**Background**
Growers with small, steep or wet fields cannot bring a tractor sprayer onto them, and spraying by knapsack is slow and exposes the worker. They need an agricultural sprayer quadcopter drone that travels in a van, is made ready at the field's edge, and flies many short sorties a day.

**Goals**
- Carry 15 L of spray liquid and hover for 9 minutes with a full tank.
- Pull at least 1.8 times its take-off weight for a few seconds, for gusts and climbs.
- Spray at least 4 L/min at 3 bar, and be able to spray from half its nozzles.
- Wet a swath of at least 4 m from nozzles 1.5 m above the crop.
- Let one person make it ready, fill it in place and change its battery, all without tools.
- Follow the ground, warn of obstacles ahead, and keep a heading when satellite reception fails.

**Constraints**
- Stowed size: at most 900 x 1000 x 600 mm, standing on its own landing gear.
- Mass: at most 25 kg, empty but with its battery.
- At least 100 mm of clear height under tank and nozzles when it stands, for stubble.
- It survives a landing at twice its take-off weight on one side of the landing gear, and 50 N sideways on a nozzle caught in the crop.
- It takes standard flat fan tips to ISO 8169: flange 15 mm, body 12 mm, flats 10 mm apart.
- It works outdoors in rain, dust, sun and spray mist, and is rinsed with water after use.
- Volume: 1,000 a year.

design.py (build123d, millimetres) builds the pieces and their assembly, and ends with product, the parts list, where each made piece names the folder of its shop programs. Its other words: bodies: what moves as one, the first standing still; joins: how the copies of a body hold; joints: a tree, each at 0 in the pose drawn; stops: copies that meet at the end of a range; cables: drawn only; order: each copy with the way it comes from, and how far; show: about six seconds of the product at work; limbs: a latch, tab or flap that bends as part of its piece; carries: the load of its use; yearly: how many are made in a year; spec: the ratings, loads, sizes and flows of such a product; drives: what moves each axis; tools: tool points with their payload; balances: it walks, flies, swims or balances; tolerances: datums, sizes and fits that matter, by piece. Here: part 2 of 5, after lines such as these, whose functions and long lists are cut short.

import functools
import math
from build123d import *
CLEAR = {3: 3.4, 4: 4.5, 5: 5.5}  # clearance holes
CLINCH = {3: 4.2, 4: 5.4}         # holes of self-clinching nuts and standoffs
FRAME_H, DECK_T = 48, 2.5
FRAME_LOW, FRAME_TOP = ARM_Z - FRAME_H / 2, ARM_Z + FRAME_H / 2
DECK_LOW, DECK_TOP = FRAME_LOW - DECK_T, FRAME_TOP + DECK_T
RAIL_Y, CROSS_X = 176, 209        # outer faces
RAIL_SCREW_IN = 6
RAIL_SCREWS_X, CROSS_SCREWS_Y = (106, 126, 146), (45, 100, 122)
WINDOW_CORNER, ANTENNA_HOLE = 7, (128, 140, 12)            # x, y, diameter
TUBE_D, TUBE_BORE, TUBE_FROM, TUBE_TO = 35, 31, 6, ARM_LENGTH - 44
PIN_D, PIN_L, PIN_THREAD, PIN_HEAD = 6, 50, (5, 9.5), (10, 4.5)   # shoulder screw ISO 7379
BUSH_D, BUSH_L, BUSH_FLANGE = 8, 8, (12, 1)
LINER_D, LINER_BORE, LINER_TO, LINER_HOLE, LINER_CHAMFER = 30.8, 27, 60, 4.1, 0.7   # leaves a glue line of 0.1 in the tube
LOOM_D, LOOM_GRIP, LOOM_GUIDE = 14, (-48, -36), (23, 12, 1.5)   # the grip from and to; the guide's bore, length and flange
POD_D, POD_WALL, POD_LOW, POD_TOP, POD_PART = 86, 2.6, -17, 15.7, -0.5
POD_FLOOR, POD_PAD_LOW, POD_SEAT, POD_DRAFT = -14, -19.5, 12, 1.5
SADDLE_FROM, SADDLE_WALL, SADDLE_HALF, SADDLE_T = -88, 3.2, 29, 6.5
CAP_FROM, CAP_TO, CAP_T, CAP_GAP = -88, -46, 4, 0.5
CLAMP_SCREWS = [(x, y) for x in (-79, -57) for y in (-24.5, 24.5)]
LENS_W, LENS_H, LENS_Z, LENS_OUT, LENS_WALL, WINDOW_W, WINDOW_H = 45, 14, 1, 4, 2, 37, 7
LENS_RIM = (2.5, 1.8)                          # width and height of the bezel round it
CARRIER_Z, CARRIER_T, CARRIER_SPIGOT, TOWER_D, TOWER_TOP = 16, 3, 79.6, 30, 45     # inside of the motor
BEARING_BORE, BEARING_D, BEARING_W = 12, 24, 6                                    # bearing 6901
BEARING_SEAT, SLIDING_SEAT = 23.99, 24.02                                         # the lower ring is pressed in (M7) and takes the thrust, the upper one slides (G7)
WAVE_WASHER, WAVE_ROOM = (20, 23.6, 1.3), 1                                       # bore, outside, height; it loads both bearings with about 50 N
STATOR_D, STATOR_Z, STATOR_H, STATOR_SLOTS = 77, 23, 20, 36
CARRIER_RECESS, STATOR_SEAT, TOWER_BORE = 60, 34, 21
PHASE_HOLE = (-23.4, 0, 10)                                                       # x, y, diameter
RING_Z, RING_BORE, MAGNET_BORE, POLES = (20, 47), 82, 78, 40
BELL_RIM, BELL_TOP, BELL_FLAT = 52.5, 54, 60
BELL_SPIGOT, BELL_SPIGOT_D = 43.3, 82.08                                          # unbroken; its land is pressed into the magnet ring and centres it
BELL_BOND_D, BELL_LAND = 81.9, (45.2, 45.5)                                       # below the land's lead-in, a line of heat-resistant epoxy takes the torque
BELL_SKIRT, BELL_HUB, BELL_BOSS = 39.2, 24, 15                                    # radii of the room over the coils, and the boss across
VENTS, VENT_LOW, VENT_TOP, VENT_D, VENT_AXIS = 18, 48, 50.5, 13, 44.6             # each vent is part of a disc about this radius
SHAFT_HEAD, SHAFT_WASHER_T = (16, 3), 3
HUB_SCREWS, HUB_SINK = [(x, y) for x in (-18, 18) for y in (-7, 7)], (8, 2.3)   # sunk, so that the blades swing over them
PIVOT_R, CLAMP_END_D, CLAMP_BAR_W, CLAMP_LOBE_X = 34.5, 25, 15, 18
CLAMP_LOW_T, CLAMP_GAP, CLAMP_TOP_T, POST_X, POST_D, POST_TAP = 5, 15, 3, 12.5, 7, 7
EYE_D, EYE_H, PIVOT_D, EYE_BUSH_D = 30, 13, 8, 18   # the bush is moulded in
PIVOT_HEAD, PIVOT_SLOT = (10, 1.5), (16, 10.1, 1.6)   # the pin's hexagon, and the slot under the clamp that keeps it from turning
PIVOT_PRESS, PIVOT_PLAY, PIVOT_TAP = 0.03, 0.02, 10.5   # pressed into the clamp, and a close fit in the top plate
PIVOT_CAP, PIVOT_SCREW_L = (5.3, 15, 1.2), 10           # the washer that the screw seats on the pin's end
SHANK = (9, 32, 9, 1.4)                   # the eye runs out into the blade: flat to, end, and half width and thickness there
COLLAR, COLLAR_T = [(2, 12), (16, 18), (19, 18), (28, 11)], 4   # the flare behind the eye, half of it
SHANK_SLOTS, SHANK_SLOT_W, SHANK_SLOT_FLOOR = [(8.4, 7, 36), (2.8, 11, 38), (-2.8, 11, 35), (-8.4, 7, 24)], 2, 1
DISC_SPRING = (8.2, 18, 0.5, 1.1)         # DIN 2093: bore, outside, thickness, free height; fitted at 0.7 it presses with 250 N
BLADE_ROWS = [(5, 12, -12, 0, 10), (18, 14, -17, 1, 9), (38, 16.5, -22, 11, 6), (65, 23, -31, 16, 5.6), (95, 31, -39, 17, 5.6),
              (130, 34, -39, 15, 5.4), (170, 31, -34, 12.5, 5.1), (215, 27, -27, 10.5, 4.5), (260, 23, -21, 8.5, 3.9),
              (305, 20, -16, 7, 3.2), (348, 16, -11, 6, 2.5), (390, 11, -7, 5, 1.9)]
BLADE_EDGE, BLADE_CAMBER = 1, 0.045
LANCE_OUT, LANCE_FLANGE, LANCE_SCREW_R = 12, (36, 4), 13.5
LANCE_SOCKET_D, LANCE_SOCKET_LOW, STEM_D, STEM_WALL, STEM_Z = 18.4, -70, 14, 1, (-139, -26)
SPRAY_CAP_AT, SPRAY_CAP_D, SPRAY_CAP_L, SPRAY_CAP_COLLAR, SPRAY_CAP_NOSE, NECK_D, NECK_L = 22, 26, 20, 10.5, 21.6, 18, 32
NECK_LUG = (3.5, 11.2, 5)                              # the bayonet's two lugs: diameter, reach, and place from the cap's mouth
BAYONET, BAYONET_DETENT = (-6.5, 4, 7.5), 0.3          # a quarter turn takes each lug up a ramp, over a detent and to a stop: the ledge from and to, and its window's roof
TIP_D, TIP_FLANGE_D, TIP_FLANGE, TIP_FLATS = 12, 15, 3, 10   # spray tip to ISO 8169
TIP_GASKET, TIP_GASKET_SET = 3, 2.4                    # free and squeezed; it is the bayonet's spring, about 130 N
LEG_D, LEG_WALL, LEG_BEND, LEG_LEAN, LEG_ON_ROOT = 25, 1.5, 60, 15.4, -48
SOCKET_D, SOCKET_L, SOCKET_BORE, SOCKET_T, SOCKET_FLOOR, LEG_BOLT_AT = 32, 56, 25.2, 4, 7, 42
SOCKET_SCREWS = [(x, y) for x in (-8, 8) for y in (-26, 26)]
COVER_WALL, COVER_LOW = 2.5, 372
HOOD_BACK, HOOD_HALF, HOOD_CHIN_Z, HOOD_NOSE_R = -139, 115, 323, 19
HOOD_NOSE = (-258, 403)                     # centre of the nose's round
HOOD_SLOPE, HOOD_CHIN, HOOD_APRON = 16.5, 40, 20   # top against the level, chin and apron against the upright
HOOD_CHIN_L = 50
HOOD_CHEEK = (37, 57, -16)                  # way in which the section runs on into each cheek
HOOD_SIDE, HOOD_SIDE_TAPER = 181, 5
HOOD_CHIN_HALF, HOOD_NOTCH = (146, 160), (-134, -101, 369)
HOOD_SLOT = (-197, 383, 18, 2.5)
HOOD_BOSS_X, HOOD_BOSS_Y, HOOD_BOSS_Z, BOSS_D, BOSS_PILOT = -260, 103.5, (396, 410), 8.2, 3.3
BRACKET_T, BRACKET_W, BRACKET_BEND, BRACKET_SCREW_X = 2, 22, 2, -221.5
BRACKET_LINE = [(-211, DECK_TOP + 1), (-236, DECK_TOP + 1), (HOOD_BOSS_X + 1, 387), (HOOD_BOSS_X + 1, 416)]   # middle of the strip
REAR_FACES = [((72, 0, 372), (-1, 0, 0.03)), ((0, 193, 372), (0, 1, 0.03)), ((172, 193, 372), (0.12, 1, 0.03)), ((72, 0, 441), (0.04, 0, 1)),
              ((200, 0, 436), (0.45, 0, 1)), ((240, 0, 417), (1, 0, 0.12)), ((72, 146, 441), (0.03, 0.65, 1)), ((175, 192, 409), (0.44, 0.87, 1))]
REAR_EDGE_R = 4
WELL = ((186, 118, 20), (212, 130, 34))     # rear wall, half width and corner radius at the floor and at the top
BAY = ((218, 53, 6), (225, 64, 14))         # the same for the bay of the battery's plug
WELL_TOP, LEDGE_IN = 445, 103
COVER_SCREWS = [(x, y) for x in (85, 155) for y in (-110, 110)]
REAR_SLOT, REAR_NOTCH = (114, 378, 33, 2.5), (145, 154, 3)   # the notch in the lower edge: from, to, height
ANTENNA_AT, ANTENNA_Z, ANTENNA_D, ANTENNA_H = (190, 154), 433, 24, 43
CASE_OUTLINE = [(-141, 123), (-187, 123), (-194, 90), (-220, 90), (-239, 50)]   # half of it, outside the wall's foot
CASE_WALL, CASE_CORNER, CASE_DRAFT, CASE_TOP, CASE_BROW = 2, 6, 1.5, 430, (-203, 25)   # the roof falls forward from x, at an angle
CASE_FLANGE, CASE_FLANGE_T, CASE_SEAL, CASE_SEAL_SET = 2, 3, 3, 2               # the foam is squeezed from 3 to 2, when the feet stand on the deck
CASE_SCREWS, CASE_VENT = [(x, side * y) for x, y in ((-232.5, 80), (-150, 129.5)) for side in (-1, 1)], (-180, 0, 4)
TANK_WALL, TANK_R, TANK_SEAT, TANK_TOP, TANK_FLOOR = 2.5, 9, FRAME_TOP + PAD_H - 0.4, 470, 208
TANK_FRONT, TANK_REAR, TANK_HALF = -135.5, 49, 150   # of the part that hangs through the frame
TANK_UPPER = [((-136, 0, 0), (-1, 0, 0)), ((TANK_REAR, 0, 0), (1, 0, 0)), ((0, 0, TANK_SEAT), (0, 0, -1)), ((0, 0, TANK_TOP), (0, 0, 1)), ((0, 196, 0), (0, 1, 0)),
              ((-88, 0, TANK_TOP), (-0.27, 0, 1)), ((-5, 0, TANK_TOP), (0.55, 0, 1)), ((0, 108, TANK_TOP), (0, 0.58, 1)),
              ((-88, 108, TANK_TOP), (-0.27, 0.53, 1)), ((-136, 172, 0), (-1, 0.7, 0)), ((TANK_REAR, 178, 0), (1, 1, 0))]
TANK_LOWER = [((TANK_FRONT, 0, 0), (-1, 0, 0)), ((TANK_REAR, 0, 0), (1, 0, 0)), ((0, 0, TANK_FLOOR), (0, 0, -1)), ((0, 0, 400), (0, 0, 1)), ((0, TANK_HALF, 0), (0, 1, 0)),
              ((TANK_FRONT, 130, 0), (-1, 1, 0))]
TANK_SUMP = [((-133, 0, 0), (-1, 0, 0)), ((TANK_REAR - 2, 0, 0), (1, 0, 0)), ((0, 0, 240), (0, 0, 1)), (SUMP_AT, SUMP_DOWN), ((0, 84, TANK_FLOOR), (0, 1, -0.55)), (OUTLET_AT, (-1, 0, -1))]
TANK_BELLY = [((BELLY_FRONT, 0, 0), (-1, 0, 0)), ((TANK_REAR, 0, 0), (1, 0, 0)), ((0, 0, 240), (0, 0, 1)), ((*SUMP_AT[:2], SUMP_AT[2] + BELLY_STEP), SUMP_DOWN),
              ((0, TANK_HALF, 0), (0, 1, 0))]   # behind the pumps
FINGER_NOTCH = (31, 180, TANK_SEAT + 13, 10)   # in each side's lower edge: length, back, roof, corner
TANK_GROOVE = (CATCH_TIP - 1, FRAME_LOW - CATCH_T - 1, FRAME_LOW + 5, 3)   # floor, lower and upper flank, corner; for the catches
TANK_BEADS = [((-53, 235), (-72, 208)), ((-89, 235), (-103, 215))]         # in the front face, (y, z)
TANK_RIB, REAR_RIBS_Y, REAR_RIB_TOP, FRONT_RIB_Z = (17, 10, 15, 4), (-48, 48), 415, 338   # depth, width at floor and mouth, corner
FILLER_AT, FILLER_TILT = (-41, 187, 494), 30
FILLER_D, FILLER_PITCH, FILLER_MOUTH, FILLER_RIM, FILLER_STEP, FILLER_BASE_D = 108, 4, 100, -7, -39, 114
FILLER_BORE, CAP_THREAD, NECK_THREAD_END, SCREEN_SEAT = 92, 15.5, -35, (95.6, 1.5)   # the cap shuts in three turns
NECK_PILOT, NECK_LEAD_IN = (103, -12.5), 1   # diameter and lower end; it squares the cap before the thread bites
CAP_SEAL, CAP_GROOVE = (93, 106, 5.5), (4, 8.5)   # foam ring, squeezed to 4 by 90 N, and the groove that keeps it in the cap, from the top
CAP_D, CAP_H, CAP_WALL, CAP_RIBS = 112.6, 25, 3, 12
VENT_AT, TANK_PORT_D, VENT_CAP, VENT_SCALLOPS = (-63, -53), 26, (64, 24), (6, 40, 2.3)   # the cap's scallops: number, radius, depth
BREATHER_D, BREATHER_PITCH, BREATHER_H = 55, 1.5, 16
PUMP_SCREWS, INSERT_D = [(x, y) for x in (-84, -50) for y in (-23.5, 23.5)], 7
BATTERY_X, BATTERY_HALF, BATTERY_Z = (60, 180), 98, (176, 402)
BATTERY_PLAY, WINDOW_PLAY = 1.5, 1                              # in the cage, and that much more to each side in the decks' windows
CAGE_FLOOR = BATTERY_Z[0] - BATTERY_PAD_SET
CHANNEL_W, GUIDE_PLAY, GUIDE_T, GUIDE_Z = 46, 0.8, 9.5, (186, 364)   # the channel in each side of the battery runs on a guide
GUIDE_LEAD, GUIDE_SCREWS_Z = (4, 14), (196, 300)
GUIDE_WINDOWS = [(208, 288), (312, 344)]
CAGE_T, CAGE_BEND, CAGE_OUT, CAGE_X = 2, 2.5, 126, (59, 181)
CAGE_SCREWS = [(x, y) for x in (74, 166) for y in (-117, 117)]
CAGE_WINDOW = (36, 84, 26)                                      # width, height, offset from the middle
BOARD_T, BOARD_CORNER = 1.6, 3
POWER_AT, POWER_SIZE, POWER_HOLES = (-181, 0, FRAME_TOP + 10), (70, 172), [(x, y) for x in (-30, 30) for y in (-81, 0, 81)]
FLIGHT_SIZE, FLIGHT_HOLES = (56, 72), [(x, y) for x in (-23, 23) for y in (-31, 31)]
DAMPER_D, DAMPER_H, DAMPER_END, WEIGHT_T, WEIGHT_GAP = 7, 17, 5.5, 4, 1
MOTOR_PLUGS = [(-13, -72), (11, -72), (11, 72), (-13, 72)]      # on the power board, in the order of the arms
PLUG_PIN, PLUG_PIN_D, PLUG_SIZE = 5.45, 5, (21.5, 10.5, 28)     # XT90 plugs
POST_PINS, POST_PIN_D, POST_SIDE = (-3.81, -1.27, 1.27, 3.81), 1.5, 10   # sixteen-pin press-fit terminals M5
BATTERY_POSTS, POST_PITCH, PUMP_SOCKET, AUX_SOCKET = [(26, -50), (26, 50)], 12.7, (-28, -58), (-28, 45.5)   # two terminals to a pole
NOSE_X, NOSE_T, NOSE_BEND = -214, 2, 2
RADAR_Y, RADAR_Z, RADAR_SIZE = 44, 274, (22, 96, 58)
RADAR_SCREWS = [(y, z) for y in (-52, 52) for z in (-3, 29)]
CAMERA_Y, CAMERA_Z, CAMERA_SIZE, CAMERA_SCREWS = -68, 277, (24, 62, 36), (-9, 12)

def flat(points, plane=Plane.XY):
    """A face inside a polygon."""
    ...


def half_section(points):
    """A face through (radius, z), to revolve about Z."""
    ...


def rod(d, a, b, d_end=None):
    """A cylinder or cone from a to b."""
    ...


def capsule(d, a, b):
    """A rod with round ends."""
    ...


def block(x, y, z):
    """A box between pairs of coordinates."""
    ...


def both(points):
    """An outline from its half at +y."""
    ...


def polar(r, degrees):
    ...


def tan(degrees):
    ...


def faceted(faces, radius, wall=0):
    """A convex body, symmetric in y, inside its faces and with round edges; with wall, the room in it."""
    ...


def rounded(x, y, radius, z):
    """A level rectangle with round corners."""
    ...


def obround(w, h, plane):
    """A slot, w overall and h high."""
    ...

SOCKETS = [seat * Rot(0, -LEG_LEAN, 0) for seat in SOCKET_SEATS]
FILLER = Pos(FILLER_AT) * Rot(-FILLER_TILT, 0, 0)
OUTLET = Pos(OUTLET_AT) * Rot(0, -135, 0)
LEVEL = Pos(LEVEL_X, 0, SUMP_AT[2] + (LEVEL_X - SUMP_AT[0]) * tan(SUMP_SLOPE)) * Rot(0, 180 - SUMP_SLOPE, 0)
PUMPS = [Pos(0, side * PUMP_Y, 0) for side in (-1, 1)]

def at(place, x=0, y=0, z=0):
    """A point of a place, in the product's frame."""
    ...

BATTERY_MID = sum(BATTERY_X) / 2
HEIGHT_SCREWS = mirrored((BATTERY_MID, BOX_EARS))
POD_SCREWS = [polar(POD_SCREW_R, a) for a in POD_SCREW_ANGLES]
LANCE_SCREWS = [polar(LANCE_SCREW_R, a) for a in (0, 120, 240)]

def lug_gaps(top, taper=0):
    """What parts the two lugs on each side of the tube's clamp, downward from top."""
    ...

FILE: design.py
def cap_section():
    """The clamp cap's extrusion, in (y, z)."""
    with BuildSketch() as sketch:
        Circle(TUBE_D / 2 + 2.5)
        Rectangle(2 * SADDLE_HALF, 2 * (CAP_GAP + CAP_T))
        Circle(TUBE_D / 2, mode=Mode.SUBTRACT)
        split(bisect_by=Plane.XZ.offset(-CAP_GAP), keep=Keep.BOTTOM)
    return sketch.sketch


def make_clamp_cap():
    with BuildPart() as part:
        extrude(Plane.YZ.offset(CAP_FROM) * cap_section(), CAP_TO - CAP_FROM, dir=(1, 0, 0))
        add([rod(CLEAR[4], (x, y, 0), (x, y, 10)) for x, y in CLAMP_SCREWS] + lug_gaps(CAP_GAP + CAP_T), mode=Mode.SUBTRACT)
    return part.part


def lens_form(wall, high=None):
    """The lens's outside, or with wall its hollow, or with a negative wall and its height its bezel, before the pod's round is cut from it."""
    plane = lambda x: Plane((x, 0, LENS_Z), x_dir=(0, 1, 0), z_dir=(1, 0, 0))
    prism = Solid.make_loft([obround(LENS_W - 2 * wall - less, LENS_H - 2 * wall - less, plane(x)).outer_wire() for x, less in ((30, 0), (50, 3))])
    return prism & rod(POD_D + 2 * (high or LENS_OUT - wall), (0, 0, -20), (0, 0, 20))


def make_lens():
    with BuildPart() as part:
        add([lens_form(0), lens_form(-LENS_RIM[0], LENS_RIM[1])])
        add(lens_form(LENS_WALL), mode=Mode.SUBTRACT)
        Cylinder(POD_D / 2, 40, mode=Mode.SUBTRACT)
    return part.part


def make_stator_carrier():
    """Closes the pod, and carries the stator and both bearings."""
    disc, seat, upper, shoulder = CARRIER_Z + CARRIER_T, BEARING_SEAT / 2, SLIDING_SEAT / 2, TOWER_TOP - BEARING_W - WAVE_ROOM
    with BuildPart() as part:
        revolve(half_section([(seat + 0.4, CARRIER_Z), (CARRIER_RECESS / 2, CARRIER_Z), (CARRIER_RECESS / 2, POD_SEAT), (CARRIER_SPIGOT / 2 - 0.5, POD_SEAT), (CARRIER_SPIGOT / 2, POD_SEAT + 0.5), (CARRIER_SPIGOT / 2, CARRIER_Z),
                              (POD_D / 2, CARRIER_Z), (POD_D / 2, disc), (STATOR_SEAT / 2, disc), (STATOR_SEAT / 2, STATOR_Z), (TOWER_D / 2 - 0.02, STATOR_Z), (TOWER_D / 2 - 0.02, TOWER_TOP - 0.5), (TOWER_D / 2 - 0.5, TOWER_TOP),
                              (upper + 0.4, TOWER_TOP), (upper, TOWER_TOP - 0.4), (upper, shoulder), (TOWER_BORE / 2, shoulder), (TOWER_BORE / 2, CARRIER_Z + BEARING_W),
                              (seat, CARRIER_Z + BEARING_W), (seat, CARRIER_Z + 0.4)]), Axis.Z)
        add([rod(4, (x, y, POD_SEAT), (x, y, disc)) for x, y in POD_SCREWS], mode=Mode.SUBTRACT)
        add(rod(PHASE_HOLE[2], (*PHASE_HOLE[:2], CARRIER_Z), (*PHASE_HOLE[:2], disc)), mode=Mode.SUBTRACT)
    return part.part


def make_motor_bell():
    """The bright top of the rotor; cooling air leaves through the slots in its rim."""
    r, spigot, bond, (lead, land) = POD_D / 2, BELL_SPIGOT_D / 2, BELL_BOND_D / 2, BELL_LAND
    with BuildPart() as part:
        revolve(half_section([(BEARING_BORE / 2, TOWER_TOP), (BELL_BOSS / 2, TOWER_TOP), (BELL_BOSS / 2, TOWER_TOP + 1), (BELL_HUB, TOWER_TOP + 1), (BELL_HUB, VENT_TOP), (BELL_SKIRT, VENT_TOP), (BELL_SKIRT, BELL_SPIGOT),
                              (bond - 0.4, BELL_SPIGOT), (bond, BELL_SPIGOT + 0.4), (bond, lead), (spigot, land), (spigot, RING_Z[1]), (r, RING_Z[1]), (r, BELL_RIM - 0.7), (r - 0.7, BELL_RIM), (BELL_FLAT / 2, BELL_TOP),
                              (BEARING_BORE / 2 + 0.4, BELL_TOP), (BEARING_BORE / 2, BELL_TOP - 0.4)]), Axis.Z)
        with Locations((0, 0, (VENT_LOW + VENT_TOP) / 2)), PolarLocations(VENT_AXIS, VENTS):
            Cylinder(VENT_D / 2, VENT_TOP - VENT_LOW, mode=Mode.SUBTRACT)
        add([rod(4, (x, y, TOWER_TOP), (x, y, BELL_TOP)) for x, y in HUB_SCREWS], mode=Mode.SUBTRACT)
    return part.part


SHAFT_LOW, SHAFT_TAP = CARRIER_Z + 0.8, 12   # it ends well inside the lower ring, so that the washer always clamps the rings


def make_motor_shaft():
    """Its head takes the thrust and centres the blade clamp"""
    r, (head, high) = BEARING_BORE / 2, SHAFT_HEAD
    with BuildPart() as part:
        revolve(half_section([(0, SHAFT_LOW), (r - 0.4, SHAFT_LOW), (r, SHAFT_LOW + 0.4), (r, TOWER_TOP + 0.5), (r + 0.02, TOWER_TOP + 1), (r + 0.02, BELL_TOP), (head / 2 - 0.02, BELL_TOP),
                              (head / 2 - 0.02, BELL_TOP + high - 0.5), (head / 2 - 0.5, BELL_TOP + high), (0, BELL_TOP + high)]), Axis.Z)
        add([rod(5, (0, 0, SHAFT_LOW), (0, 0, SHAFT_LOW + SHAFT_TAP)), rod(4.2, (0, 0, SHAFT_LOW), (0, 0, SHAFT_LOW + SHAFT_TAP + 3))], mode=Mode.SUBTRACT)
    return part.part


def clamp_outline():
    """The bone shape of the blade clamp's top plate, with a square shoulder behind each end."""
    with BuildSketch() as sketch:
        SlotCenterToCenter(2 * PIVOT_R, CLAMP_END_D)
        with Locations((0, CLAMP_END_D), (0, -CLAMP_END_D)):
            RectangleRounded(2 * CLAMP_LOBE_X, 2 * CLAMP_END_D - CLAMP_BAR_W, 3, mode=Mode.SUBTRACT)
        fillet([v for v in sketch.vertices() if abs(abs(v.X) - CLAMP_LOBE_X) < 0.01 and abs(v.Y) > CLAMP_END_D / 2 - 0.01], 1.5)
    return sketch.sketch


def make_blade_clamp():
    top = CLAMP_LOW_T + CLAMP_GAP
    with BuildPart() as part:
        extrude(obround(2 * PIVOT_R + CLAMP_END_D, CLAMP_END_D, Plane.XY), CLAMP_LOW_T)
        add([rod(POST_D, (x, 0, 0), (x, 0, top)) for x in (-POST_X, POST_X)])
        add(rod(SHAFT_HEAD[0], (0, 0, 0), (0, 0, CLAMP_LOW_T)), mode=Mode.SUBTRACT)
        add([rod(d, (x, 0, top - deep), (x, 0, top)) for x in (-POST_X, POST_X) for d, deep in ((3, POST_TAP), (2.5, POST_TAP + 2.5))], mode=Mode.SUBTRACT)
        for x in (-PIVOT_R, PIVOT_R):
            add(rod(PIVOT_D, (x, 0, 0), (x, 0, CLAMP_LOW_T)), mode=Mode.SUBTRACT)
            extrude(obround(*PIVOT_SLOT[:2], Plane((x, 0, 0))), PIVOT_SLOT[2], dir=(0, 0, 1), mode=Mode.SUBTRACT)
        add([rod(d, (x, y, CLAMP_LOW_T - deep), (x, y, CLAMP_LOW_T)) for x, y in HUB_SCREWS for d, deep in ((CLEAR[4], CLAMP_LOW_T), HUB_SINK)], mode=Mode.SUBTRACT)
    return part.part


CLAMP_PLATE_HOLES = [(side * x, 0, d) for side in (-1, 1) for x, d in ((POST_X, CLEAR[3]), (PIVOT_R, PIVOT_D))]


def make_clamp_plate():
    with BuildPart() as part:
        extrude(clamp_outline(), CLAMP_TOP_T)
        add([rod(d, (x, y, 0), (x, y, CLAMP_TOP_T)) for x, y, d in CLAMP_PLATE_HOLES], mode=Mode.SUBTRACT)
    return part.part


PIVOT_TOP = CLAMP_LOW_T + CLAMP_GAP + CLAMP_TOP_T


def pivot_profile(stock=0):
    """(radius, z) of the pivot pin's seat and journal, from its head up."""
    seat, journal = (PIVOT_D + PIVOT_PRESS) / 2 + stock, (PIVOT_D - PIVOT_PLAY) / 2 + stock
    return [(seat, PIVOT_SLOT[2]), (seat, CLAMP_LOW_T - 0.5), (journal, CLAMP_LOW_T), (journal, PIVOT_TOP - 0.4 - stock), (journal - 0.4 - stock, PIVOT_TOP)]


def make_pivot_pin():
    """Hardened and ground. Clamp and top plate take the blade's pull from it in double shear; its screw only keeps the plate down"""
    (flats, high), under = PIVOT_HEAD, PIVOT_SLOT[2]
    with BuildPart() as part:
        with BuildSketch(Plane.XY.offset(under)):
            RegularPolygon(flats / 2, 6, major_radius=False)
        extrude(amount=-high)
        revolve(half_section([(0, under), *pivot_profile(), (0, PIVOT_TOP)]), Axis.Z)
        add([rod(d, (0, 0, PIVOT_TOP - deep), (0, 0, PIVOT_TOP)) for d, deep in ((5, PIVOT_TAP), (4.2, PIVOT_TAP + 3))], mode=Mode.SUBTRACT)
    return part.part


def blade_line(row, side):
    """Points of a blade's section from the leading to the trailing edge: its back (1), face (-1) or mean line (0)."""
    x, lead, trail, pitch, thick = row
    chord, points = lead - trail, []
    for t, full in ((0, 0), (0.06, 0.5), (0.17, 0.86), (0.33, 1), (0.55, 0.85), (0.78, 0.5), (1, 0)):
        y = lead - t * chord
        camber = BLADE_CAMBER * chord * 4 * t * (1 - t) * min(pitch / 6, 1)
        points.append((x, y, y * tan(pitch) + camber + side * (BLADE_EDGE + full * (thick - BLADE_EDGE)) / 2))
    return points


def blade_curve(row, side):
    return Edge.make_spline(blade_line(row, side), parameters=[0, 0.1, 0.22, 0.38, 0.58, 0.79, 1])


def eye_plan(z):
    """The eye and the tangents that run from it into the blade, drafted from the middle."""
    _, end, half, _ = SHANK
    less = abs(z) * tan(1)
    x, y = polar(EYE_D / 2 - less, 90 - math.degrees(math.asin((EYE_D / 2 - half) / end)))
    tail = Wire.make_polygon([(x, -y), (end - less, less - half), (end - less, half - less), (x, y)], close=False)
    return Pos(0, 0, z) * Face(Wire([Edge.make_three_point_arc((x, y), (less - EYE_D / 2, 0), (x, -y)), *tail.edges()]))


@functools.cache
def blade_blank():
    sections, (level, end, _, thick) = [], SHANK
    for row in BLADE_ROWS:
        back, face = blade_curve(row, 1), blade_curve(row, -1)
        sections.append(Face(Wire([back, Edge.make_line(back @ 1, face @ 1), face.reversed(), Edge.make_line(face @ 0, back @ 0)])))
    with BuildPart() as part:
        loft([eye_plan(z) for z in (-EYE_H / 2, 0, EYE_H / 2)], ruled=True)
        extrude(flat(both([(-EYE_D, EYE_H / 2), (level, EYE_H / 2), (end + 1, thick / 2)]), Plane.XZ), EYE_D, both=True, mode=Mode.INTERSECT)
        loft(sections)
        extrude(flat(both(COLLAR)), COLLAR_T / 2, both=True, taper=3)
    return part.part


def blade_bore(d=EYE_BUSH_D):
    return rod(d, (0, 0, -EYE_H / 2), (0, 0, EYE_H / 2))


def shank_slots():
    with BuildPart() as part:
        for y, start, end in SHANK_SLOTS:
            extrude(obround(end - start, SHANK_SLOT_W, Plane(((start + end) / 2, y, SHANK_SLOT_FLOOR), x_dir=(1, 0, 0), z_dir=(0, 0, -1))), EYE_H, taper=-1)
    return part.solids()


def make_blade_ccw():
    with BuildPart() as part:
        add(blade_blank())
        add([blade_bore(), *shank_slots()], mode=Mode.SUBTRACT)
    return part.part


def make_blade_cw():
    with BuildPart() as part:
        add(make_blade_ccw())
        mirror(about=Plane.XZ, mode=Mode.REPLACE)
    return part.part


# ================================================================ spray lance
def lance_socket_blank():
    flange, thick = LANCE_FLANGE
    under = POD_PAD_LOW - thick
    with BuildPart() as part:
        revolve(half_section([(0, POD_PAD_LOW), (flange / 2, POD_PAD_LOW), (flange / 2 - 0.1, under), (LANCE_SOCKET_D / 2 + 1.2, under), (LANCE_SOCKET_D / 2 + 0.4, under - 1), (LANCE_SOCKET_D / 2 - 0.1, LANCE_SOCKET_LOW),
                              (STEM_D / 2 + 0.45, LANCE_SOCKET_LOW), (STEM_D / 2 + 0.03, STEM_Z[1]), (5, STEM_Z[1]), (4.9, under), (0, under)]), Axis.Z)
    return part.part


def make_lance_socket():
    with BuildPart() as part:
        add(lance_socket_blank())
        add([rod(CLEAR[3], (x, y, POD_PAD_LOW - LANCE_FLANGE[1]), (x, y, POD_PAD_LOW)) for x, y in LANCE_SCREWS], mode=Mode.SUBTRACT)
    return part.part


def make_lance_stem():
    return bush(STEM_D - 2 * STEM_WALL, STEM_D, STEM_Z[1] - STEM_Z[0])


def minor(d, pitch):
    return d - 1.08 * pitch


SPRAY_CAP_SEAT = NECK_L - SPRAY_CAP_AT + TIP_GASKET_SET + TIP_FLANGE


def bayonet_windows():
    """The way of each lug: up a ramp and over the detent into its seat."""
    (d, _, z), (start, _, roof) = NECK_LUG, BAYONET
    r = d / 2 + 0.1
    centre, crest = z + 0.1, Vector(-math.sqrt(r * r - (r - BAYONET_DETENT) ** 2), z - d / 2 + BAYONET_DETENT)
    walls = Wire.make_polygon([(r, centre), (r, roof), (start, roof), (start, 1.6), crest - Vector(1, 0), crest], close=False)
    section = Plane.YZ.offset(NECK_D / 3) * Face(Wire([Edge.make_three_point_arc(crest, (0, centre - r), (r, centre)), *walls.edges()]))
    window = Solid.extrude(section, (2 * SPRAY_CAP_D, 0, 0)) - rod(NECK_D + 0.3, (0, 0, 0), (0, 0, SPRAY_CAP_L))
    return [Rot(0, 0, turn) * window for turn in (0, 180)]


def spray_cap_blank():
    """Before the slides cut its windows."""
    r, nose, seat, bore, hole = SPRAY_CAP_D / 2, SPRAY_CAP_NOSE / 2, SPRAY_CAP_SEAT, NECK_D / 2 + 0.15, TIP_D / 2 + 0.1
    (start, end, roof), room = BAYONET, NECK_LUG[1] + 0.3
    with BuildPart() as part:
        revolve(half_section([(room + 0.1, 0), (r + 0.1, 0), (r - 0.1, SPRAY_CAP_COLLAR - 1), (nose + 0.1, SPRAY_CAP_COLLAR), (nose - 0.1, SPRAY_CAP_L - 1), (nose - 1, SPRAY_CAP_L), (hole + 2.1, SPRAY_CAP_L),
                              (hole + 2, seat + 2), (0, seat + 2), (0, roof), (room, roof)]), Axis.Z)
        for turn in (0, 180):
            ledge = loft([flat([(0, start - more), (r, start - more), (r, end + more), (0, end + more)], Plane.XY.offset(z)) for z, more in ((0, -0.2), (roof, -0.1))], mode=Mode.PRIVATE)
            add(Rot(0, 0, turn) * (ledge & rod(2 * room + 1, (0, 0, 0), (0, 0, roof))))
            extrude(Rot(0, 0, turn) * flat([(room + 0.5, 2.2), (r + 1.5, 2.2), (r + 1.5, 4.6), (room + 0.5, 4.6)]), SPRAY_CAP_COLLAR - 1.5, taper=1)
        add(rod(2 * bore + 0.15, (0, 0, 0), (0, 0, seat), 2 * bore - 0.15), mode=Mode.SUBTRACT)
        add(tip_body(0.1, seat, seat + 2), mode=Mode.SUBTRACT)
    return part.part


def tip_body(play, start, end):
    """The tip's round with its two flats, or with play the cap's hole for it."""
    half = TIP_FLATS / 2 + play
    return rod(TIP_D + 2 * play, (0, 0, start), (0, 0, end)) & block((-half, half), (-TIP_D, TIP_D), (start, end))


def make_spray_cap():
    """Bayonet cap: it always shuts at the same angle, and takes the tip with it."""
    with BuildPart() as part:
        add(spray_cap_blank())
        add(bayonet_windows(), mode=Mode.SUBTRACT)
    return part.part


# ================================================================ landing gear
def leg_path():
    """Ends and corners of the left loop's centre line, from the front socket to the rear one."""
    top = at(SOCKETS[0], z=-SOCKET_FLOOR)
    way = at(SOCKETS[0], z=-SOCKET_FLOOR - 1) - top
    corner = top + way * ((LEG_D / 2 - top.Z) / way.Z)
    return [top, corner, Vector(-corner.X, corner.Y, corner.Z), Vector(-top.X, top.Y, top.Z)]


def make_landing_loop():
    with BuildPart() as part:
        with BuildLine() as path:
            FilletPolyline(*leg_path(), radius=LEG_BEND)
        with BuildSketch(Plane(leg_path()[0], z_dir=leg_path()[1] - leg_path()[0])):
            Circle(LEG_D / 2)
            Circle(LEG_D / 2 - LEG_WALL, mode=Mode.SUBTRACT)
        sweep(path=path.wire())
        add([rod(CLEAR[5], at(s, 0, -20, -LEG_BOLT_AT), at(s, 0, 20, -LEG_BOLT_AT)) for s in SOCKETS[:2]], mode=Mode.SUBTRACT)
    return part.part


SOCKET_FACE, BOLT_PAD = Plane(Rot(0, LEG_LEAN, 0)), 16.4


@functools.cache
def socket_casting():
    """About the leg's axis, cored right through; the flange lies askew to it."""
    barrel = rod(SOCKET_D - 1.4, (0, 0, -SOCKET_L), (0, 0, 8), SOCKET_D + 1.2)
    with BuildPart() as part:
        loft([rounded((-15 + less, 15 - less), (-32 + less, 32 - less), 7 - less, z) for z, less in ((8, 0), (-14, 0.3))])
        split(bisect_by=SOCKET_FACE.offset(-SOCKET_T), keep=Keep.TOP)
        add(barrel)
        loft([flat([(-out, -half), (-12, -half), (-12, half), (-out, half)], Plane.XY.offset(z)) for z, out, half in ((6, 18.4, 2.2), (-48, 16.2, 1.4))])
        loft([flat([(-half, -out), (half, -out), (half, out), (-half, out)], Plane.XY.offset(z)) for z, out, half in ((4, BOLT_PAD + 0.44, 6), (-LEG_BOLT_AT - 5.5, BOLT_PAD - 0.1, 5.1))])
        split(bisect_by=SOCKET_FACE, keep=Keep.BOTTOM)
        add(rod(SOCKET_BORE - 0.6, (0, 0, -SOCKET_L), (0, 0, 8), SOCKET_BORE - 3.2), mode=Mode.SUBTRACT)
    return part.part


def make_leg_socket():
    with BuildPart() as part:
        add(socket_casting())
        revolve(half_section([(0, -SOCKET_L), (SOCKET_BORE / 2, -SOCKET_L), (SOCKET_BORE / 2, -SOCKET_FLOOR), (0, SOCKET_BORE / 2 * tan(31) - SOCKET_FLOOR)]), Axis.Z, mode=Mode.SUBTRACT)
        add(rod(CLEAR[5], (0, -30, -LEG_BOLT_AT), (0, 30, -LEG_BOLT_AT)), mode=Mode.SUBTRACT)
        add([SOCKET_FACE.location * rod(CLEAR[4], (x, y, -SOCKET_T - 1), (x, y, 0)) for x, y in SOCKET_SCREWS], mode=Mode.SUBTRACT)
    return part.part


# ================================================================ covers
@functools.cache
def hood_form(wall):
    """The hood's outside, or with wall the room in it; both run on past the rear and lower edges."""
    r, nose = HOOD_NOSE_R - wall, Vector(HOOD_NOSE[0], 0, HOOD_NOSE[1])
    way = lambda degrees: Vector(polar(1, degrees)[0], 0, polar(1, degrees)[1])
    top, chin = nose + way(90 + HOOD_SLOPE) * r, nose + way(180 + HOOD_CHIN) * r
    crease = chin + way(270 + HOOD_CHIN) * (HOOD_CHIN_L + wall * tan((HOOD_CHIN - HOOD_APRON) / 2))
    back, low = top + way(HOOD_SLOPE) * 170, crease + way(270 + HOOD_APRON) * 70
    corner = Vector(back.X, 0, low.Z)
    section = Face(Wire([Edge.make_three_point_arc(top, nose + way(160) * r, chin), *Wire.make_polygon([chin, crease, low, corner, back, top], close=False).edges()]))
    half = HOOD_HALF - wall / 4
    with BuildPart() as part:
        extrude(section, half, dir=(0, 1, 0))
        add(Solid.extrude(Pos(0, half, 0) * section, Vector(HOOD_CHEEK) * 1.3))
        split(bisect_by=Plane((HOOD_BACK, HOOD_SIDE - wall, 0), z_dir=(-tan(HOOD_SIDE_TAPER), 1, 0)), keep=Keep.BOTTOM)
        mirror(about=Plane.XZ)
    return part.part


def hood_opening():
    """What is cut from the hood's lower edge, seen from the front: the way for the frame, the stubs and the clip."""
    (low, high), (notch_out, notch_in, notch_top) = HOOD_CHIN_HALF, HOOD_NOTCH
    return [(-220, 250), (220, 250), (220, COVER_LOW), (high, COVER_LOW), (low, HOOD_CHIN_Z), (notch_in + 2, HOOD_CHIN_Z), (notch_in, notch_top), (notch_out + 6, notch_top),
            (notch_out, HOOD_CHIN_Z), (-low, HOOD_CHIN_Z), (-high, COVER_LOW), (-220, COVER_LOW)]


def hood_bosses():
    return [(y, z) for y in (-HOOD_BOSS_Y, HOOD_BOSS_Y) for z in HOOD_BOSS_Z]


def hood_slots():
    x, z, length, high = HOOD_SLOT
    return [block((x - length / 2, x + length / 2), y, (z - high / 2, z + high / 2)) for y in ((-260, -165), (165, 260))]


@functools.cache
def hood_blank():
    with BuildPart() as part:
        add(hood_form(0))
        add(hood_form(COVER_WALL), mode=Mode.SUBTRACT)
        add([rod(BOSS_D, (HOOD_BOSS_X, y, z), (-280, y, z), BOSS_D + 0.8) & hood_form(1) for y, z in hood_bosses()])
        add([rod(BOSS_PILOT + 0.1, (HOOD_BOSS_X, y, z), (-280, y, z), BOSS_PILOT - 0.3) & hood_form(COVER_WALL - 0.3) for y, z in hood_bosses()], mode=Mode.SUBTRACT)
        split(bisect_by=Plane.YZ.offset(HOOD_BACK), keep=Keep.BOTTOM)
        extrude(flat(hood_opening(), Plane.YZ), 300, both=True, mode=Mode.SUBTRACT)
    return part.part


def make_hood():
    with BuildPart() as part:
        add(hood_blank())
        add(hood_slots(), mode=Mode.SUBTRACT)
    return part.part


def make_hood_bracket():
    """A cranked strip that stays on the hood and is screwed to the deck from below"""
    with BuildPart() as part:
        extrude(Plane.XZ * bent(BRACKET_LINE, BRACKET_T, BRACKET_BEND), BRACKET_W / 2, both=True)
        add([rod(CLEAR[4], (HOOD_BOSS_X, 0, z), (HOOD_BOSS_X + BRACKET_T, 0, z)) for z in HOOD_BOSS_Z], mode=Mode.SUBTRACT)
        add(rod(CLINCH[4], (BRACKET_SCREW_X, 0, DECK_TOP), (BRACKET_SCREW_X, 0, DECK_TOP + BRACKET_T)), mode=Mode.SUBTRACT)
    return part.part

def well(sizes, wall):
    """The battery's well or its plug's bay; with wall, the back of that wall."""
    floor = COVER_LOW + COVER_WALL - wall - bool(wall)
    return Solid.make_loft([rounded((20, x + wall), (-y - wall, y + wall), r + wall, z).outer_wire() for (x, y, r), z in zip(sizes, (floor, WELL_TOP))])


def antenna_seat(side, wall):
    x, y = ANTENNA_AT
    return rod(50 - 2 * wall, (x, side * y, ANTENNA_Z - 35), (x, side * y, ANTENNA_Z - wall), 36 - 1.7 * wall)


def antenna_recess(side, wall):
    x, y = ANTENNA_AT
    return rod(36.4 + 2 * wall, (x, side * y, ANTENNA_Z - wall), (x, side * y, WELL_TOP), 38.4 + 2 * wall)


def rear_slots():
    x, z, length, high = REAR_SLOT
    return [block((x - length / 2, x + length / 2), y, (z - high / 2, z + high / 2)) for y in ((-260, -185), (185, 260))]


def rear_notches():
    start, end, high = REAR_NOTCH
    outline = flat([(start, COVER_LOW), (end, COVER_LOW), (end - 0.3, COVER_LOW + high), (start + 0.3, COVER_LOW + high)], Plane.XZ)
    return [Solid.extrude(Pos(0, side * 185, 0) * outline, (0, side * 15, 0)) for side in (-1, 1)]


@functools.cache
def rear_cover_blank():
    with BuildPart() as room:
        add(faceted(REAR_FACES, REAR_EDGE_R, COVER_WALL))
        add([antenna_seat(side, COVER_WALL) for side in (-1, 1)])
        add([well(WELL, COVER_WALL), well(BAY, COVER_WALL), *[antenna_recess(side, COVER_WALL) for side in (-1, 1)]], mode=Mode.SUBTRACT)
    with BuildPart() as part:
        add(faceted(REAR_FACES, REAR_EDGE_R))
        add([antenna_seat(side, 0) for side in (-1, 1)])
        split(bisect_by=Plane.XY.offset(COVER_LOW), keep=Keep.TOP)
        add([well(WELL, 0), well(BAY, 0), room.part], mode=Mode.SUBTRACT)
        add([rod(8.6, (x, y, DECK_TOP), (x, y, COVER_LOW), 9) for x, y in COVER_SCREWS])
        add([antenna_recess(side, 0) for side in (-1, 1)], mode=Mode.SUBTRACT)
        extrude(flat(both([(BAY[0][0] - 2, BAY[0][1] - 2), (WELL[0][0] - 2, BAY[0][1] - 2), (WELL[0][0] - 2, LEDGE_IN), (20, LEDGE_IN)]), Plane.XY.offset(DECK_TOP)), COVER_LOW + COVER_WALL - DECK_TOP, dir=(0, 0, 1), mode=Mode.SUBTRACT)
    return part.part


def make_rear_cover():
    with BuildPart() as part:
        add(rear_cover_blank())
        add(rear_slots() + rear_notches(), mode=Mode.SUBTRACT)
        add([rod(CLEAR[4], (x, y, DECK_TOP), (x, y, COVER_LOW + COVER_WALL), CLEAR[4] + 0.2) for x, y in COVER_SCREWS], mode=Mode.SUBTRACT)
        add([rod(12.5, (ANTENNA_AT[0], s * ANTENNA_AT[1], ANTENNA_Z - COVER_WALL), (ANTENNA_AT[0], s * ANTENNA_AT[1], ANTENNA_Z)) for s in (-1, 1)], mode=Mode.SUBTRACT)
    return part.part


def case_plan(out, z):
    """The case's outline, that much outside its wall."""
    face = flat(both(CASE_OUTLINE), Plane.XY.offset(z))
    return Face(face.fillet_2d(CASE_CORNER, face.vertices()).outer_wire().offset_2d(out)) if out else face.fillet_2d(CASE_CORNER, face.vertices())


CASE_FOOT = DECK_TOP + CASE_SEAL_SET


def case_form(wall):
    """The case's outside, or with wall the room in it."""
    x, angle = CASE_BROW
    normal = Vector(-tan(angle), 0, 1).normalized()
    with BuildPart() as part:
        extrude(case_plan(-wall, CASE_FOOT), CASE_TOP - wall - CASE_FOOT, dir=(0, 0, 1), taper=CASE_DRAFT)
        split(bisect_by=Plane(Vector(x, 0, CASE_TOP) - normal * wall, z_dir=normal), keep=Keep.BOTTOM)
    return part.part


def case_holes():
    x, y, d = CASE_VENT
    return [rod(CLEAR[3], (*p, DECK_TOP), (*p, CASE_FOOT + CASE_FLANGE_T)) for p in CASE_SCREWS] + [rod(d, (x, y, CASE_TOP - CASE_WALL), (x, y, CASE_TOP))]


def case_blank():
    with BuildPart() as part:
        add(case_form(0))
        extrude(case_plan(CASE_FLANGE, CASE_FOOT), CASE_FLANGE_T, dir=(0, 0, 1))
        add([rod(11, (*p, CASE_FOOT), (*p, CASE_FOOT + CASE_FLANGE_T), 10.8) for p in CASE_SCREWS] + [rod(7.2, (*p, DECK_TOP), (*p, CASE_FOOT), 7.4) for p in CASE_SCREWS])
        add(case_form(CASE_WALL), mode=Mode.SUBTRACT)
    return part.part


def make_avionics_case():
    """Shuts both boards and the radio in against the deck; the barometer breathes through a membrane in its roof"""
    with BuildPart() as part:
        add(case_blank())
        add(case_holes(), mode=Mode.SUBTRACT)
    return part.part


# ================================================================ tank
def tank_rib(start, end, inward, wall):
    """A groove along a wall, round at its end; with wall, the back of it."""
    (deep, floor, mouth, corner), run = TANK_RIB, Vector(end) - Vector(start)
    with BuildSketch() as section:
        add(flat(both([(-6, mouth / 2 + 9), (3, mouth / 2), (deep, floor / 2)])))
        fillet(section.vertices().filter_by_position(Axis.X, 0, deep), corner)
        if wall:
            offset(amount=wall)
    with BuildPart() as part:
        extrude(section.sketch, run.length, dir=(0, 0, -1))
        revolve(section.face().split(Plane.XZ), Axis.X)
    return Plane(end, x_dir=(inward, 0, 0), z_dir=run) * part.part


@functools.cache
def tank_form(wall):
    """The tank's outside, or with wall the room in it: 15.3 L."""
    base, (floor, low, high, corner), (length, back, roof, radius) = FILLER_BASE_D / 2 - wall, TANK_GROOVE, FINGER_NOTCH
    with BuildPart() as body:
        add([faceted(faces, TANK_R) for faces in (TANK_UPPER, TANK_LOWER, TANK_SUMP, TANK_BELLY)])
    with BuildPart() as part:
        add(body.solid().offset_3d([], -wall) if wall else body.part)
        revolve(FILLER * half_section([(0, FILLER_STEP - wall), (base + 0.5, FILLER_STEP - wall), (base + 2, FILLER_STEP - wall - 1.5), (base + 2, FILLER_STEP - 8 + wall / 3),
                                       (base - 1, FILLER_STEP - 12 + wall / 3), (base - 0.5, FILLER_STEP - 17), (base + 3, -64 + wall / 3), (38 - wall, -94), (0, -94)]), Axis(FILLER_AT, at(FILLER, z=1) - Vector(FILLER_AT)))
        add(Pos(-136, VENT_AT[1], 457) * Rot(0, 37, 0) * rod(4 + 2 * wall, (2, 0, -14), (2, 0, 14)), mode=Mode.SUBTRACT)
        for side in (-1, 1):
            extrude(Plane.YZ * rounded(sorted((side * (floor - wall), side * 170)), (low - wall, high + wall), corner + wall, 0), 200, both=True, mode=Mode.SUBTRACT)
            notch = block((-length / 2 - wall, length / 2 + wall), sorted((side * (back - wall), side * 230)), (FRAME_LOW, roof + wall))
            add(Pos(FILLER_AT[0], 0) * notch.fillet(radius + wall, notch.edges()), mode=Mode.SUBTRACT)
        for a, b in TANK_BEADS:
            add(capsule(8 + 2 * wall, (TANK_FRONT - 2.5, *a), (TANK_FRONT - 2.5, *b)), mode=Mode.SUBTRACT)
        add([tank_rib((TANK_REAR, y, 150), (TANK_REAR, y, REAR_RIB_TOP), -1, wall) for y in REAR_RIBS_Y], mode=Mode.SUBTRACT)
        add(tank_rib((TANK_FRONT, -RAIL_Y, FRONT_RIB_Z), (TANK_FRONT, RAIL_Y, FRONT_RIB_Z), 1, wall), mode=Mode.SUBTRACT)
    return part.part


PUMP_INSERTS = [at(pump, x, y, TANK_FLOOR) for pump in PUMPS for x, y in PUMP_SCREWS]


def make_tank():
    with BuildPart() as part:
        add(tank_form(0))
        add(tank_form(TANK_WALL), mode=Mode.SUBTRACT)
        add(FILLER * rod(FILLER_MOUTH, (0, 0, FILLER_STEP - 5), (0, 0, 0)), mode=Mode.SUBTRACT)
        add(rod(TANK_PORT_D, (*VENT_AT, TANK_TOP - 5), (*VENT_AT, TANK_TOP + 1)), mode=Mode.SUBTRACT)
        add([port * rod(TANK_PORT_D, (0, 0, -5), (0, 0, 1)) for port in (OUTLET, LEVEL)], mode=Mode.SUBTRACT)
        add([rod(INSERT_D, p - Vector(0, 0, 1), p + Vector(0, 0, 9)) for p in PUMP_INSERTS], mode=Mode.SUBTRACT)
    return part.part


def make_filler_neck():
    """The screen sinks into it, so the gasket seals on its rim"""
    r, bore, spigot, foot = FILLER_D / 2, FILLER_BORE / 2, FILLER_MOUTH / 2 - 0.1, FILLER_STEP - TANK_WALL
    (seat, deep), (pilot, start), lead = SCREEN_SEAT, NECK_PILOT, NECK_LEAD_IN
    with BuildPart() as part:
        revolve(half_section([(bore, FILLER_RIM - deep), (seat / 2, FILLER_RIM - deep), (seat / 2, FILLER_RIM), (pilot / 2 - lead / 2, FILLER_RIM), (pilot / 2, FILLER_RIM - lead), (pilot / 2, start),
                              (r, start - lead), (r, FILLER_STEP), (spigot, FILLER_STEP), (spigot, foot), (bore, foot)]), Axis.Z)
    return part.part


def filler_cap_blank():
    """As moulded, before its thread and the gasket's groove are cut."""
    r, bore = CAP_D / 2, minor(FILLER_D, FILLER_PITCH) / 2
    with BuildPart() as part:
        revolve(half_section([(0, 6), (16, 6), (18, 0), (r - 2, 0), (r - 0.3, -1.5), (r + 0.1, -CAP_H), (bore + 0.1, -CAP_H), (bore - 0.1, -CAP_WALL), (15.8, -CAP_WALL), (13.8, 3), (0, 3)]), Axis.Z)
        for k in range(CAP_RIBS):
            extrude(Rot(0, 0, 360 * k / CAP_RIBS) * flat([(r - 1.5, -7), (r + 1.1, -6), (r + 1.1, 6), (r - 1.5, 7)], Plane.XY.offset(-CAP_H)), CAP_H - 3, taper=1)
    return part.part


def make_filler_cap():
    with BuildPart() as part:
        add(filler_cap_blank())
        add(rod(FILLER_D, (0, 0, -CAP_H), (0, 0, CAP_THREAD - CAP_H)), mode=Mode.SUBTRACT)
        add(rod(CAP_SEAL[1], *[(0, 0, -z) for z in CAP_GROOVE]), mode=Mode.SUBTRACT)
    return part.part


RING_LOW, RING_H = FILLER_STEP, 13.7


def ring_slots():
    return [Solid.extrude(obround(16, 4.5, Plane((side * 40, 0, RING_LOW + RING_H / 2), x_dir=(0, 1, 0), z_dir=(1, 0, 0))), (side * 60, 0, 0)) for side in (-1, 1)]


def tether_ring_blank():
    bore = FILLER_D / 2 + 0.3
    with BuildPart() as part:
        revolve(half_section([(bore, RING_LOW), (bore + 2.4, RING_LOW), (bore + 2.2, RING_LOW + RING_H), (bore + 0.2, RING_LOW + RING_H)]), Axis.Z)
        extrude(flat([(-6, -bore - 1.5), (-6, -bore - 9), (6, -bore - 9), (6, -bore - 1.5)], Plane.XY.offset(RING_LOW)), 3, taper=1)
    return part.part


def make_tether_ring():
    """Lies loose on the neck and keeps the cap by its strap."""
    with BuildPart() as part:
        add(tether_ring_blank())
        add(ring_slots(), mode=Mode.SUBTRACT)
    return part.part


def vent_cap_blank():
    """As moulded, before its thread is cut."""
    (d, high), (count, radius, deep) = VENT_CAP, VENT_SCALLOPS
    bore = minor(BREATHER_D, BREATHER_PITCH)
    with BuildPart() as part:
        with BuildSketch():
            Circle(d / 2)
            with PolarLocations(d / 2 + radius - deep, count, start_angle=180 / count):
                Circle(radius, mode=Mode.SUBTRACT)
        extrude(amount=high, taper=1)
        add(rod(8, (0, 0, high), (0, 0, high + 5), 7.4))
        add([rod(bore + 0.42, (0, 0, 0), (0, 0, high - 2.5), bore), rod(4, (0, 0, high - 2.5), (0, 0, high + 5), 3.6)], mode=Mode.SUBTRACT)
    return part.part


def make_vent_cap():
    """Covers the breather; the tank breathes through its nipple."""
    with BuildPart() as part:
        add(vent_cap_blank())
        add(rod(BREATHER_D, (0, 0, 0), (0, 0, BREATHER_H + 1)), mode=Mode.SUBTRACT)
    return part.part


# ================================================================ sheet brackets and boards
def bent(line, thick, radius):
    """The section of a strip whose middle runs through the points, with round bends."""
    with BuildSketch() as sketch:
        with BuildLine():
            FilletPolyline(*line, radius=radius + thick / 2)
        trace(line_width=thick)
    return sketch.sketch


CAGE_HALF = BATTERY_HALF + BATTERY_PLAY
CAGE_MIDDLE = (sum(CAGE_X) / 2, (DECK_LOW + CAGE_FLOOR) / 2)


def make_battery_cage():
    """Hangs under the rear deck; the battery stands on the pads on its floor"""
    side, top, floor = CAGE_HALF + CAGE_T / 2, DECK_LOW - CAGE_T / 2, CAGE_FLOOR - CAGE_T / 2
    width, high, offset = CAGE_WINDOW
    with BuildPart() as part:
        extrude(Plane.YZ.offset(CAGE_X[0]) * bent([(-CAGE_OUT, top), (-side, top), (-side, floor), (side, floor), (side, top), (CAGE_OUT, top)], CAGE_T, CAGE_BEND), CAGE_X[1] - CAGE_X[0], dir=(1, 0, 0))
        with BuildSketch(Plane.XZ), Locations(*[(CAGE_MIDDLE[0] + x, CAGE_MIDDLE[1]) for x in (-offset, offset)]):
            RectangleRounded(width, high, 8)
        extrude(amount=CAGE_OUT, both=True, mode=Mode.SUBTRACT)
        add([rod(CLEAR[4], (x, y, DECK_LOW - CAGE_T), (x, y, DECK_LOW)) for x, y in CAGE_SCREWS], mode=Mode.SUBTRACT)
        add([rod(CLEAR[4], (BATTERY_MID, -CAGE_OUT, z), (BATTERY_MID, CAGE_OUT, z)) for z in GUIDE_SCREWS_Z], mode=Mode.SUBTRACT)
        add([rod(CLINCH[3], (x, y, CAGE_FLOOR - CAGE_T), (x, y, CAGE_FLOOR)) for x, y in HEIGHT_SCREWS], mode=Mode.SUBTRACT)
    return part.part


def guide_outline():
    """The battery guide, in (x, z) about its middle line; its top is tapered."""
    half, (low, top), (narrower, lead) = CHANNEL_W / 2 - GUIDE_PLAY, GUIDE_Z, GUIDE_LEAD
    with BuildSketch() as sketch:
        add(flat([(-half, low), (half, low), (half, top - lead), (half - narrower, top), (narrower - half, top), (-half, top - lead)]))
        fillet(sketch.vertices(), 3)
        add([rounded((8 - half, half - 8), window, 6, 0) for window in GUIDE_WINDOWS], mode=Mode.SUBTRACT)
    return sketch.sketch


def make_battery_guide():
    """Brings the poles over their contacts and takes the battery's side loads"""
    with BuildPart() as part:
        extrude(guide_outline(), GUIDE_T, dir=(0, 0, 1))
        add([rod(4, (0, z, 0), (0, z, GUIDE_T)) for z in GUIDE_SCREWS_Z], mode=Mode.SUBTRACT)
    return part.part


NOSE_FLANGE = -194
NOSE_OUTLINE = [(-84, DECK_LOW), (-84, CAMERA_Z - 16), (-52, CAMERA_Z - 16), (-52, 299), (-15, 299), (-15, RADAR_Z - 10), (103, RADAR_Z - 10), (103, 309), (90, 309), (90, DECK_LOW)]
NOSE_HOLES = [(CAMERA_Y, CAMERA_Z + z, CLEAR[3]) for z in CAMERA_SCREWS] + [(CAMERA_Y, CAMERA_Z + 1.5, 8), (RADAR_Y, RADAR_Z + 4, 10)]
NOSE_NUTS = [(RADAR_Y + y, RADAR_Z + z, CLINCH[3]) for y, z in RADAR_SCREWS]
NOSE_SCREWS = [(RAIL_SCREW_IN - CROSS_X, y) for y in (-CROSS_SCREWS_Y[0], CROSS_SCREWS_Y[0])]


def make_nose_bracket():
    """Carries the obstacle radar and the camera."""
    x, top = NOSE_X + NOSE_T / 2, DECK_LOW - NOSE_T / 2
    with BuildPart() as part:
        extrude(Plane.XZ * bent([(NOSE_FLANGE, top), (x, top), (x, 250)], NOSE_T, NOSE_BEND), 120, both=True)
        extrude(flat(NOSE_OUTLINE, Plane.YZ), 300, both=True, mode=Mode.INTERSECT)
        add([rod(d, (NOSE_X, y, z), (NOSE_X + NOSE_T, y, z)) for y, z, d in NOSE_HOLES + NOSE_NUTS], mode=Mode.SUBTRACT)
        add([rod(CLEAR[4], (x, y, DECK_LOW - NOSE_T), (x, y, DECK_LOW)) for x, y in NOSE_SCREWS], mode=Mode.SUBTRACT)
    return part.part


def board(size, holes, pins=(), thick=BOARD_T, screw=3.2):
    with BuildPart() as part:
        with BuildSketch():
            RectangleRounded(*size, BOARD_CORNER)
            with Locations(*holes):
                Circle(screw / 2, mode=Mode.SUBTRACT)
            for x, y, d in pins:
                with Locations((x, y)):
                    Circle(d / 2, mode=Mode.SUBTRACT)
        extrude(amount=thick)
    return part.part


POST_PLACES = [(x, y + side * POST_PITCH / 2) for x, y in BATTERY_POSTS for side in (-1, 1)]


def make_power_board():
    """Shares the battery among the four drives and makes 12 V twice"""
    pins = [(x + side * PLUG_PIN, y, PLUG_PIN_D) for x, y in MOTOR_PLUGS for side in (-1, 1)] + [(PUMP_SOCKET[0], PUMP_SOCKET[1] + side * 2.5, 1.8) for side in (-1, 1)]
    pins += [(x + a, y + b, POST_PIN_D) for x, y in POST_PLACES for a in POST_PINS for b in POST_PINS]
    return board(POWER_SIZE, POWER_HOLES + FLIGHT_HOLES, pins)


def make_flight_board():
    """The flight controller"""
    return board(FLIGHT_SIZE, FLIGHT_HOLES)


def make_gyro_weight():
    """The mass under the flight controller, with which its mounts isolate"""
    return board(FLIGHT_SIZE, FLIGHT_HOLES, thick=WEIGHT_T, screw=CLEAR[3])


# ================================================================ bought parts
def turned(points):
    with BuildPart() as part:
        revolve(half_section(points), Axis.Z)
    return part.part


def bush(bore, d, length):
    return turned([(bore / 2, 0), (d / 2, 0), (d / 2, length), (bore / 2, length)])


def shank(d, length):
    return [(d / 2, 0), (d / 2, 0.12 * d - length), (0.38 * d, -length), (0, -length)]


@functools.cache
def make_button_screw(d, length):
    """ISO 7380"""
    r, high = 0.95 * d, 0.55 * d
    with BuildPart() as part:
        revolve(half_section([(0, high), (0.4 * r, high), (0.91 * r, 0.4 * high), (r, 0.15 * high), (r, 0), *shank(d, length)]), Axis.Z)
        extrude(flat([polar(0.35 * d, 60 * k) for k in range(6)], Plane.XY.offset(high)), -0.3 * d, mode=Mode.SUBTRACT)
    return part.part


@functools.cache
def make_cap_screw(d, length):
    """ISO 4762"""
    r = 0.75 * d + 0.5
    with BuildPart() as part:
        revolve(half_section([(0, d), (0.9 * r, d), (r, 0.9 * d), (r, 0), *shank(d, length)]), Axis.Z)
        extrude(flat([polar(0.45 * d, 60 * k) for k in range(6)], Plane.XY.offset(d)), -0.55 * d, mode=Mode.SUBTRACT)
    return part.part


def make_tapping_screw():
    return turned([(0, 3.49), (2.6, 3.49), (4, 2.02), (4, 0), (2.1, 0), (2.1, -9.64), (0.4, -13), (0, -13)])


def make_nut(d, flats, high, collar=0):
    with BuildPart() as part:
        with BuildSketch():
            RegularPolygon(flats / 2, 6, major_radius=False)
        extrude(amount=high)
        if collar:
            add(rod(0.94 * flats, (0, 0, high), (0, 0, collar), 0.8 * flats))
        Cylinder(d / 2, 30, mode=Mode.SUBTRACT)
    return part.part


def make_pin(d, length):
    c = d / 10
    return turned([(0, 0), (d / 2 - c, 0), (d / 2, c), (d / 2, length - c), (d / 2 - c, length), (0, length)])


def make_hinge_pin():
    """Shoulder screw ISO 7379"""
    r, (thread, length), (head, high) = PIN_D / 2, PIN_THREAD, PIN_HEAD
    with BuildPart() as part:
        revolve(half_section([(0, high), (head / 2 - 0.5, high), (head / 2, high - 0.5), (head / 2, 0), (r, 0), (r, -PIN_L), (thread / 2, -PIN_L), (thread / 2, 0.6 - PIN_L - length),
                              (thread / 2 - 0.6, -PIN_L - length), (0, -PIN_L - length)]), Axis.Z)
        extrude(flat([polar(1.73, 60 * k) for k in range(6)], Plane.XY.offset(high)), -2.5, mode=Mode.SUBTRACT)
    return part.part


def make_pivot_screw():
    """Flanged button head screw ISO 7380-2, M5"""
    with BuildPart() as part:
        revolve(half_section([(0, 2.75), (2, 2.75), (4, 1.8), (4.6, 1), (5.9, 1), (5.9, 0), *shank(5, PIVOT_SCREW_L)]), Axis.Z)
        extrude(flat([polar(1.75, 60 * k) for k in range(6)], Plane.XY.offset(2.75)), -2.1, mode=Mode.SUBTRACT)
    return part.part


def make_clinch_nut(d, body, high):
    return turned([(d / 2, -0.9), (CLINCH[d] / 2, -0.9), (CLINCH[d] / 2, 0), (body / 2, 0), (body / 2, high), (d / 2, high)])


def make_disc_spring():
    """Drawn at its free height, so it reaches into the plate that it presses."""
    bore, d, thick, high = DISC_SPRING
    return turned([(bore / 2, high - thick), (d / 2, 0), (d / 2, thick), (bore / 2, high)])


def make_blade_bush():
    with BuildPart() as part:
        add(blade_bore())
        add(blade_bore(PIVOT_D + 0.1), mode=Mode.SUBTRACT)
    return part.part


def make_hinge_bush():
    bore, r, (flange, thick) = PIN_D / 2 + 0.02, BUSH_D / 2 + 0.02, BUSH_FLANGE
    return turned([(bore + 0.4, thick), (flange / 2, thick), (flange / 2, 0), (r, 0), (r, -BUSH_L), (bore, -BUSH_L), (bore, thick - 0.4)])


def make_o_ring():
    with BuildPart() as part:
        Torus(TUBE_D / 2 + 1, 1)
    return part.part


def make_round_grommet(bore, hole, sheet):
    r = hole / 2
    return turned([(bore / 2, -1), (r + 1, -1), (r + 1, 0), (r, 0), (r, sheet), (r + 1, sheet), (r + 1, sheet + 1), (bore / 2, sheet + 1)])


def make_window_grommet(window):
    length, width = window[2:]
    shape = lambda more, z: rounded((-length / 2 - more, length / 2 + more), (-width / 2 - more, width / 2 + more), WINDOW_CORNER + more, z)
    with BuildPart() as part:
        extrude(shape(0, 0), DECK_T)
        extrude(shape(1, -1), 1)
        extrude(shape(1, DECK_T), 1)
        extrude(shape(-1, -1), DECK_T + 2, mode=Mode.SUBTRACT)
    return part.part


def make_loom_guide():
    """Open snap bush with a flared mouth; its slit is not drawn"""
    (bore, length, flange), r = LOOM_GUIDE, LINER_BORE / 2 + 0.02
    with BuildPart() as part:
        revolve(half_section([(bore / 2, -flange), (r + 1.5, -flange), (r + 1.5, 0), (r, 0), (r, length - 0.5), (r - 0.5, length), (bore / 2 + 1, length), (bore / 2, length - 3)]), Axis.Z)
        fillet(part.edges().group_by(Axis.Z)[0].sort_by(SortBy.RADIUS)[0], 3)
    return part.part


def make_case_seal():
    with BuildPart() as part:
        extrude(case_plan(CASE_FLANGE, DECK_TOP), CASE_SEAL, dir=(0, 0, 1))
        extrude(case_plan(-CASE_WALL, DECK_TOP), CASE_SEAL, dir=(0, 0, 1), mode=Mode.SUBTRACT)
    return part.part
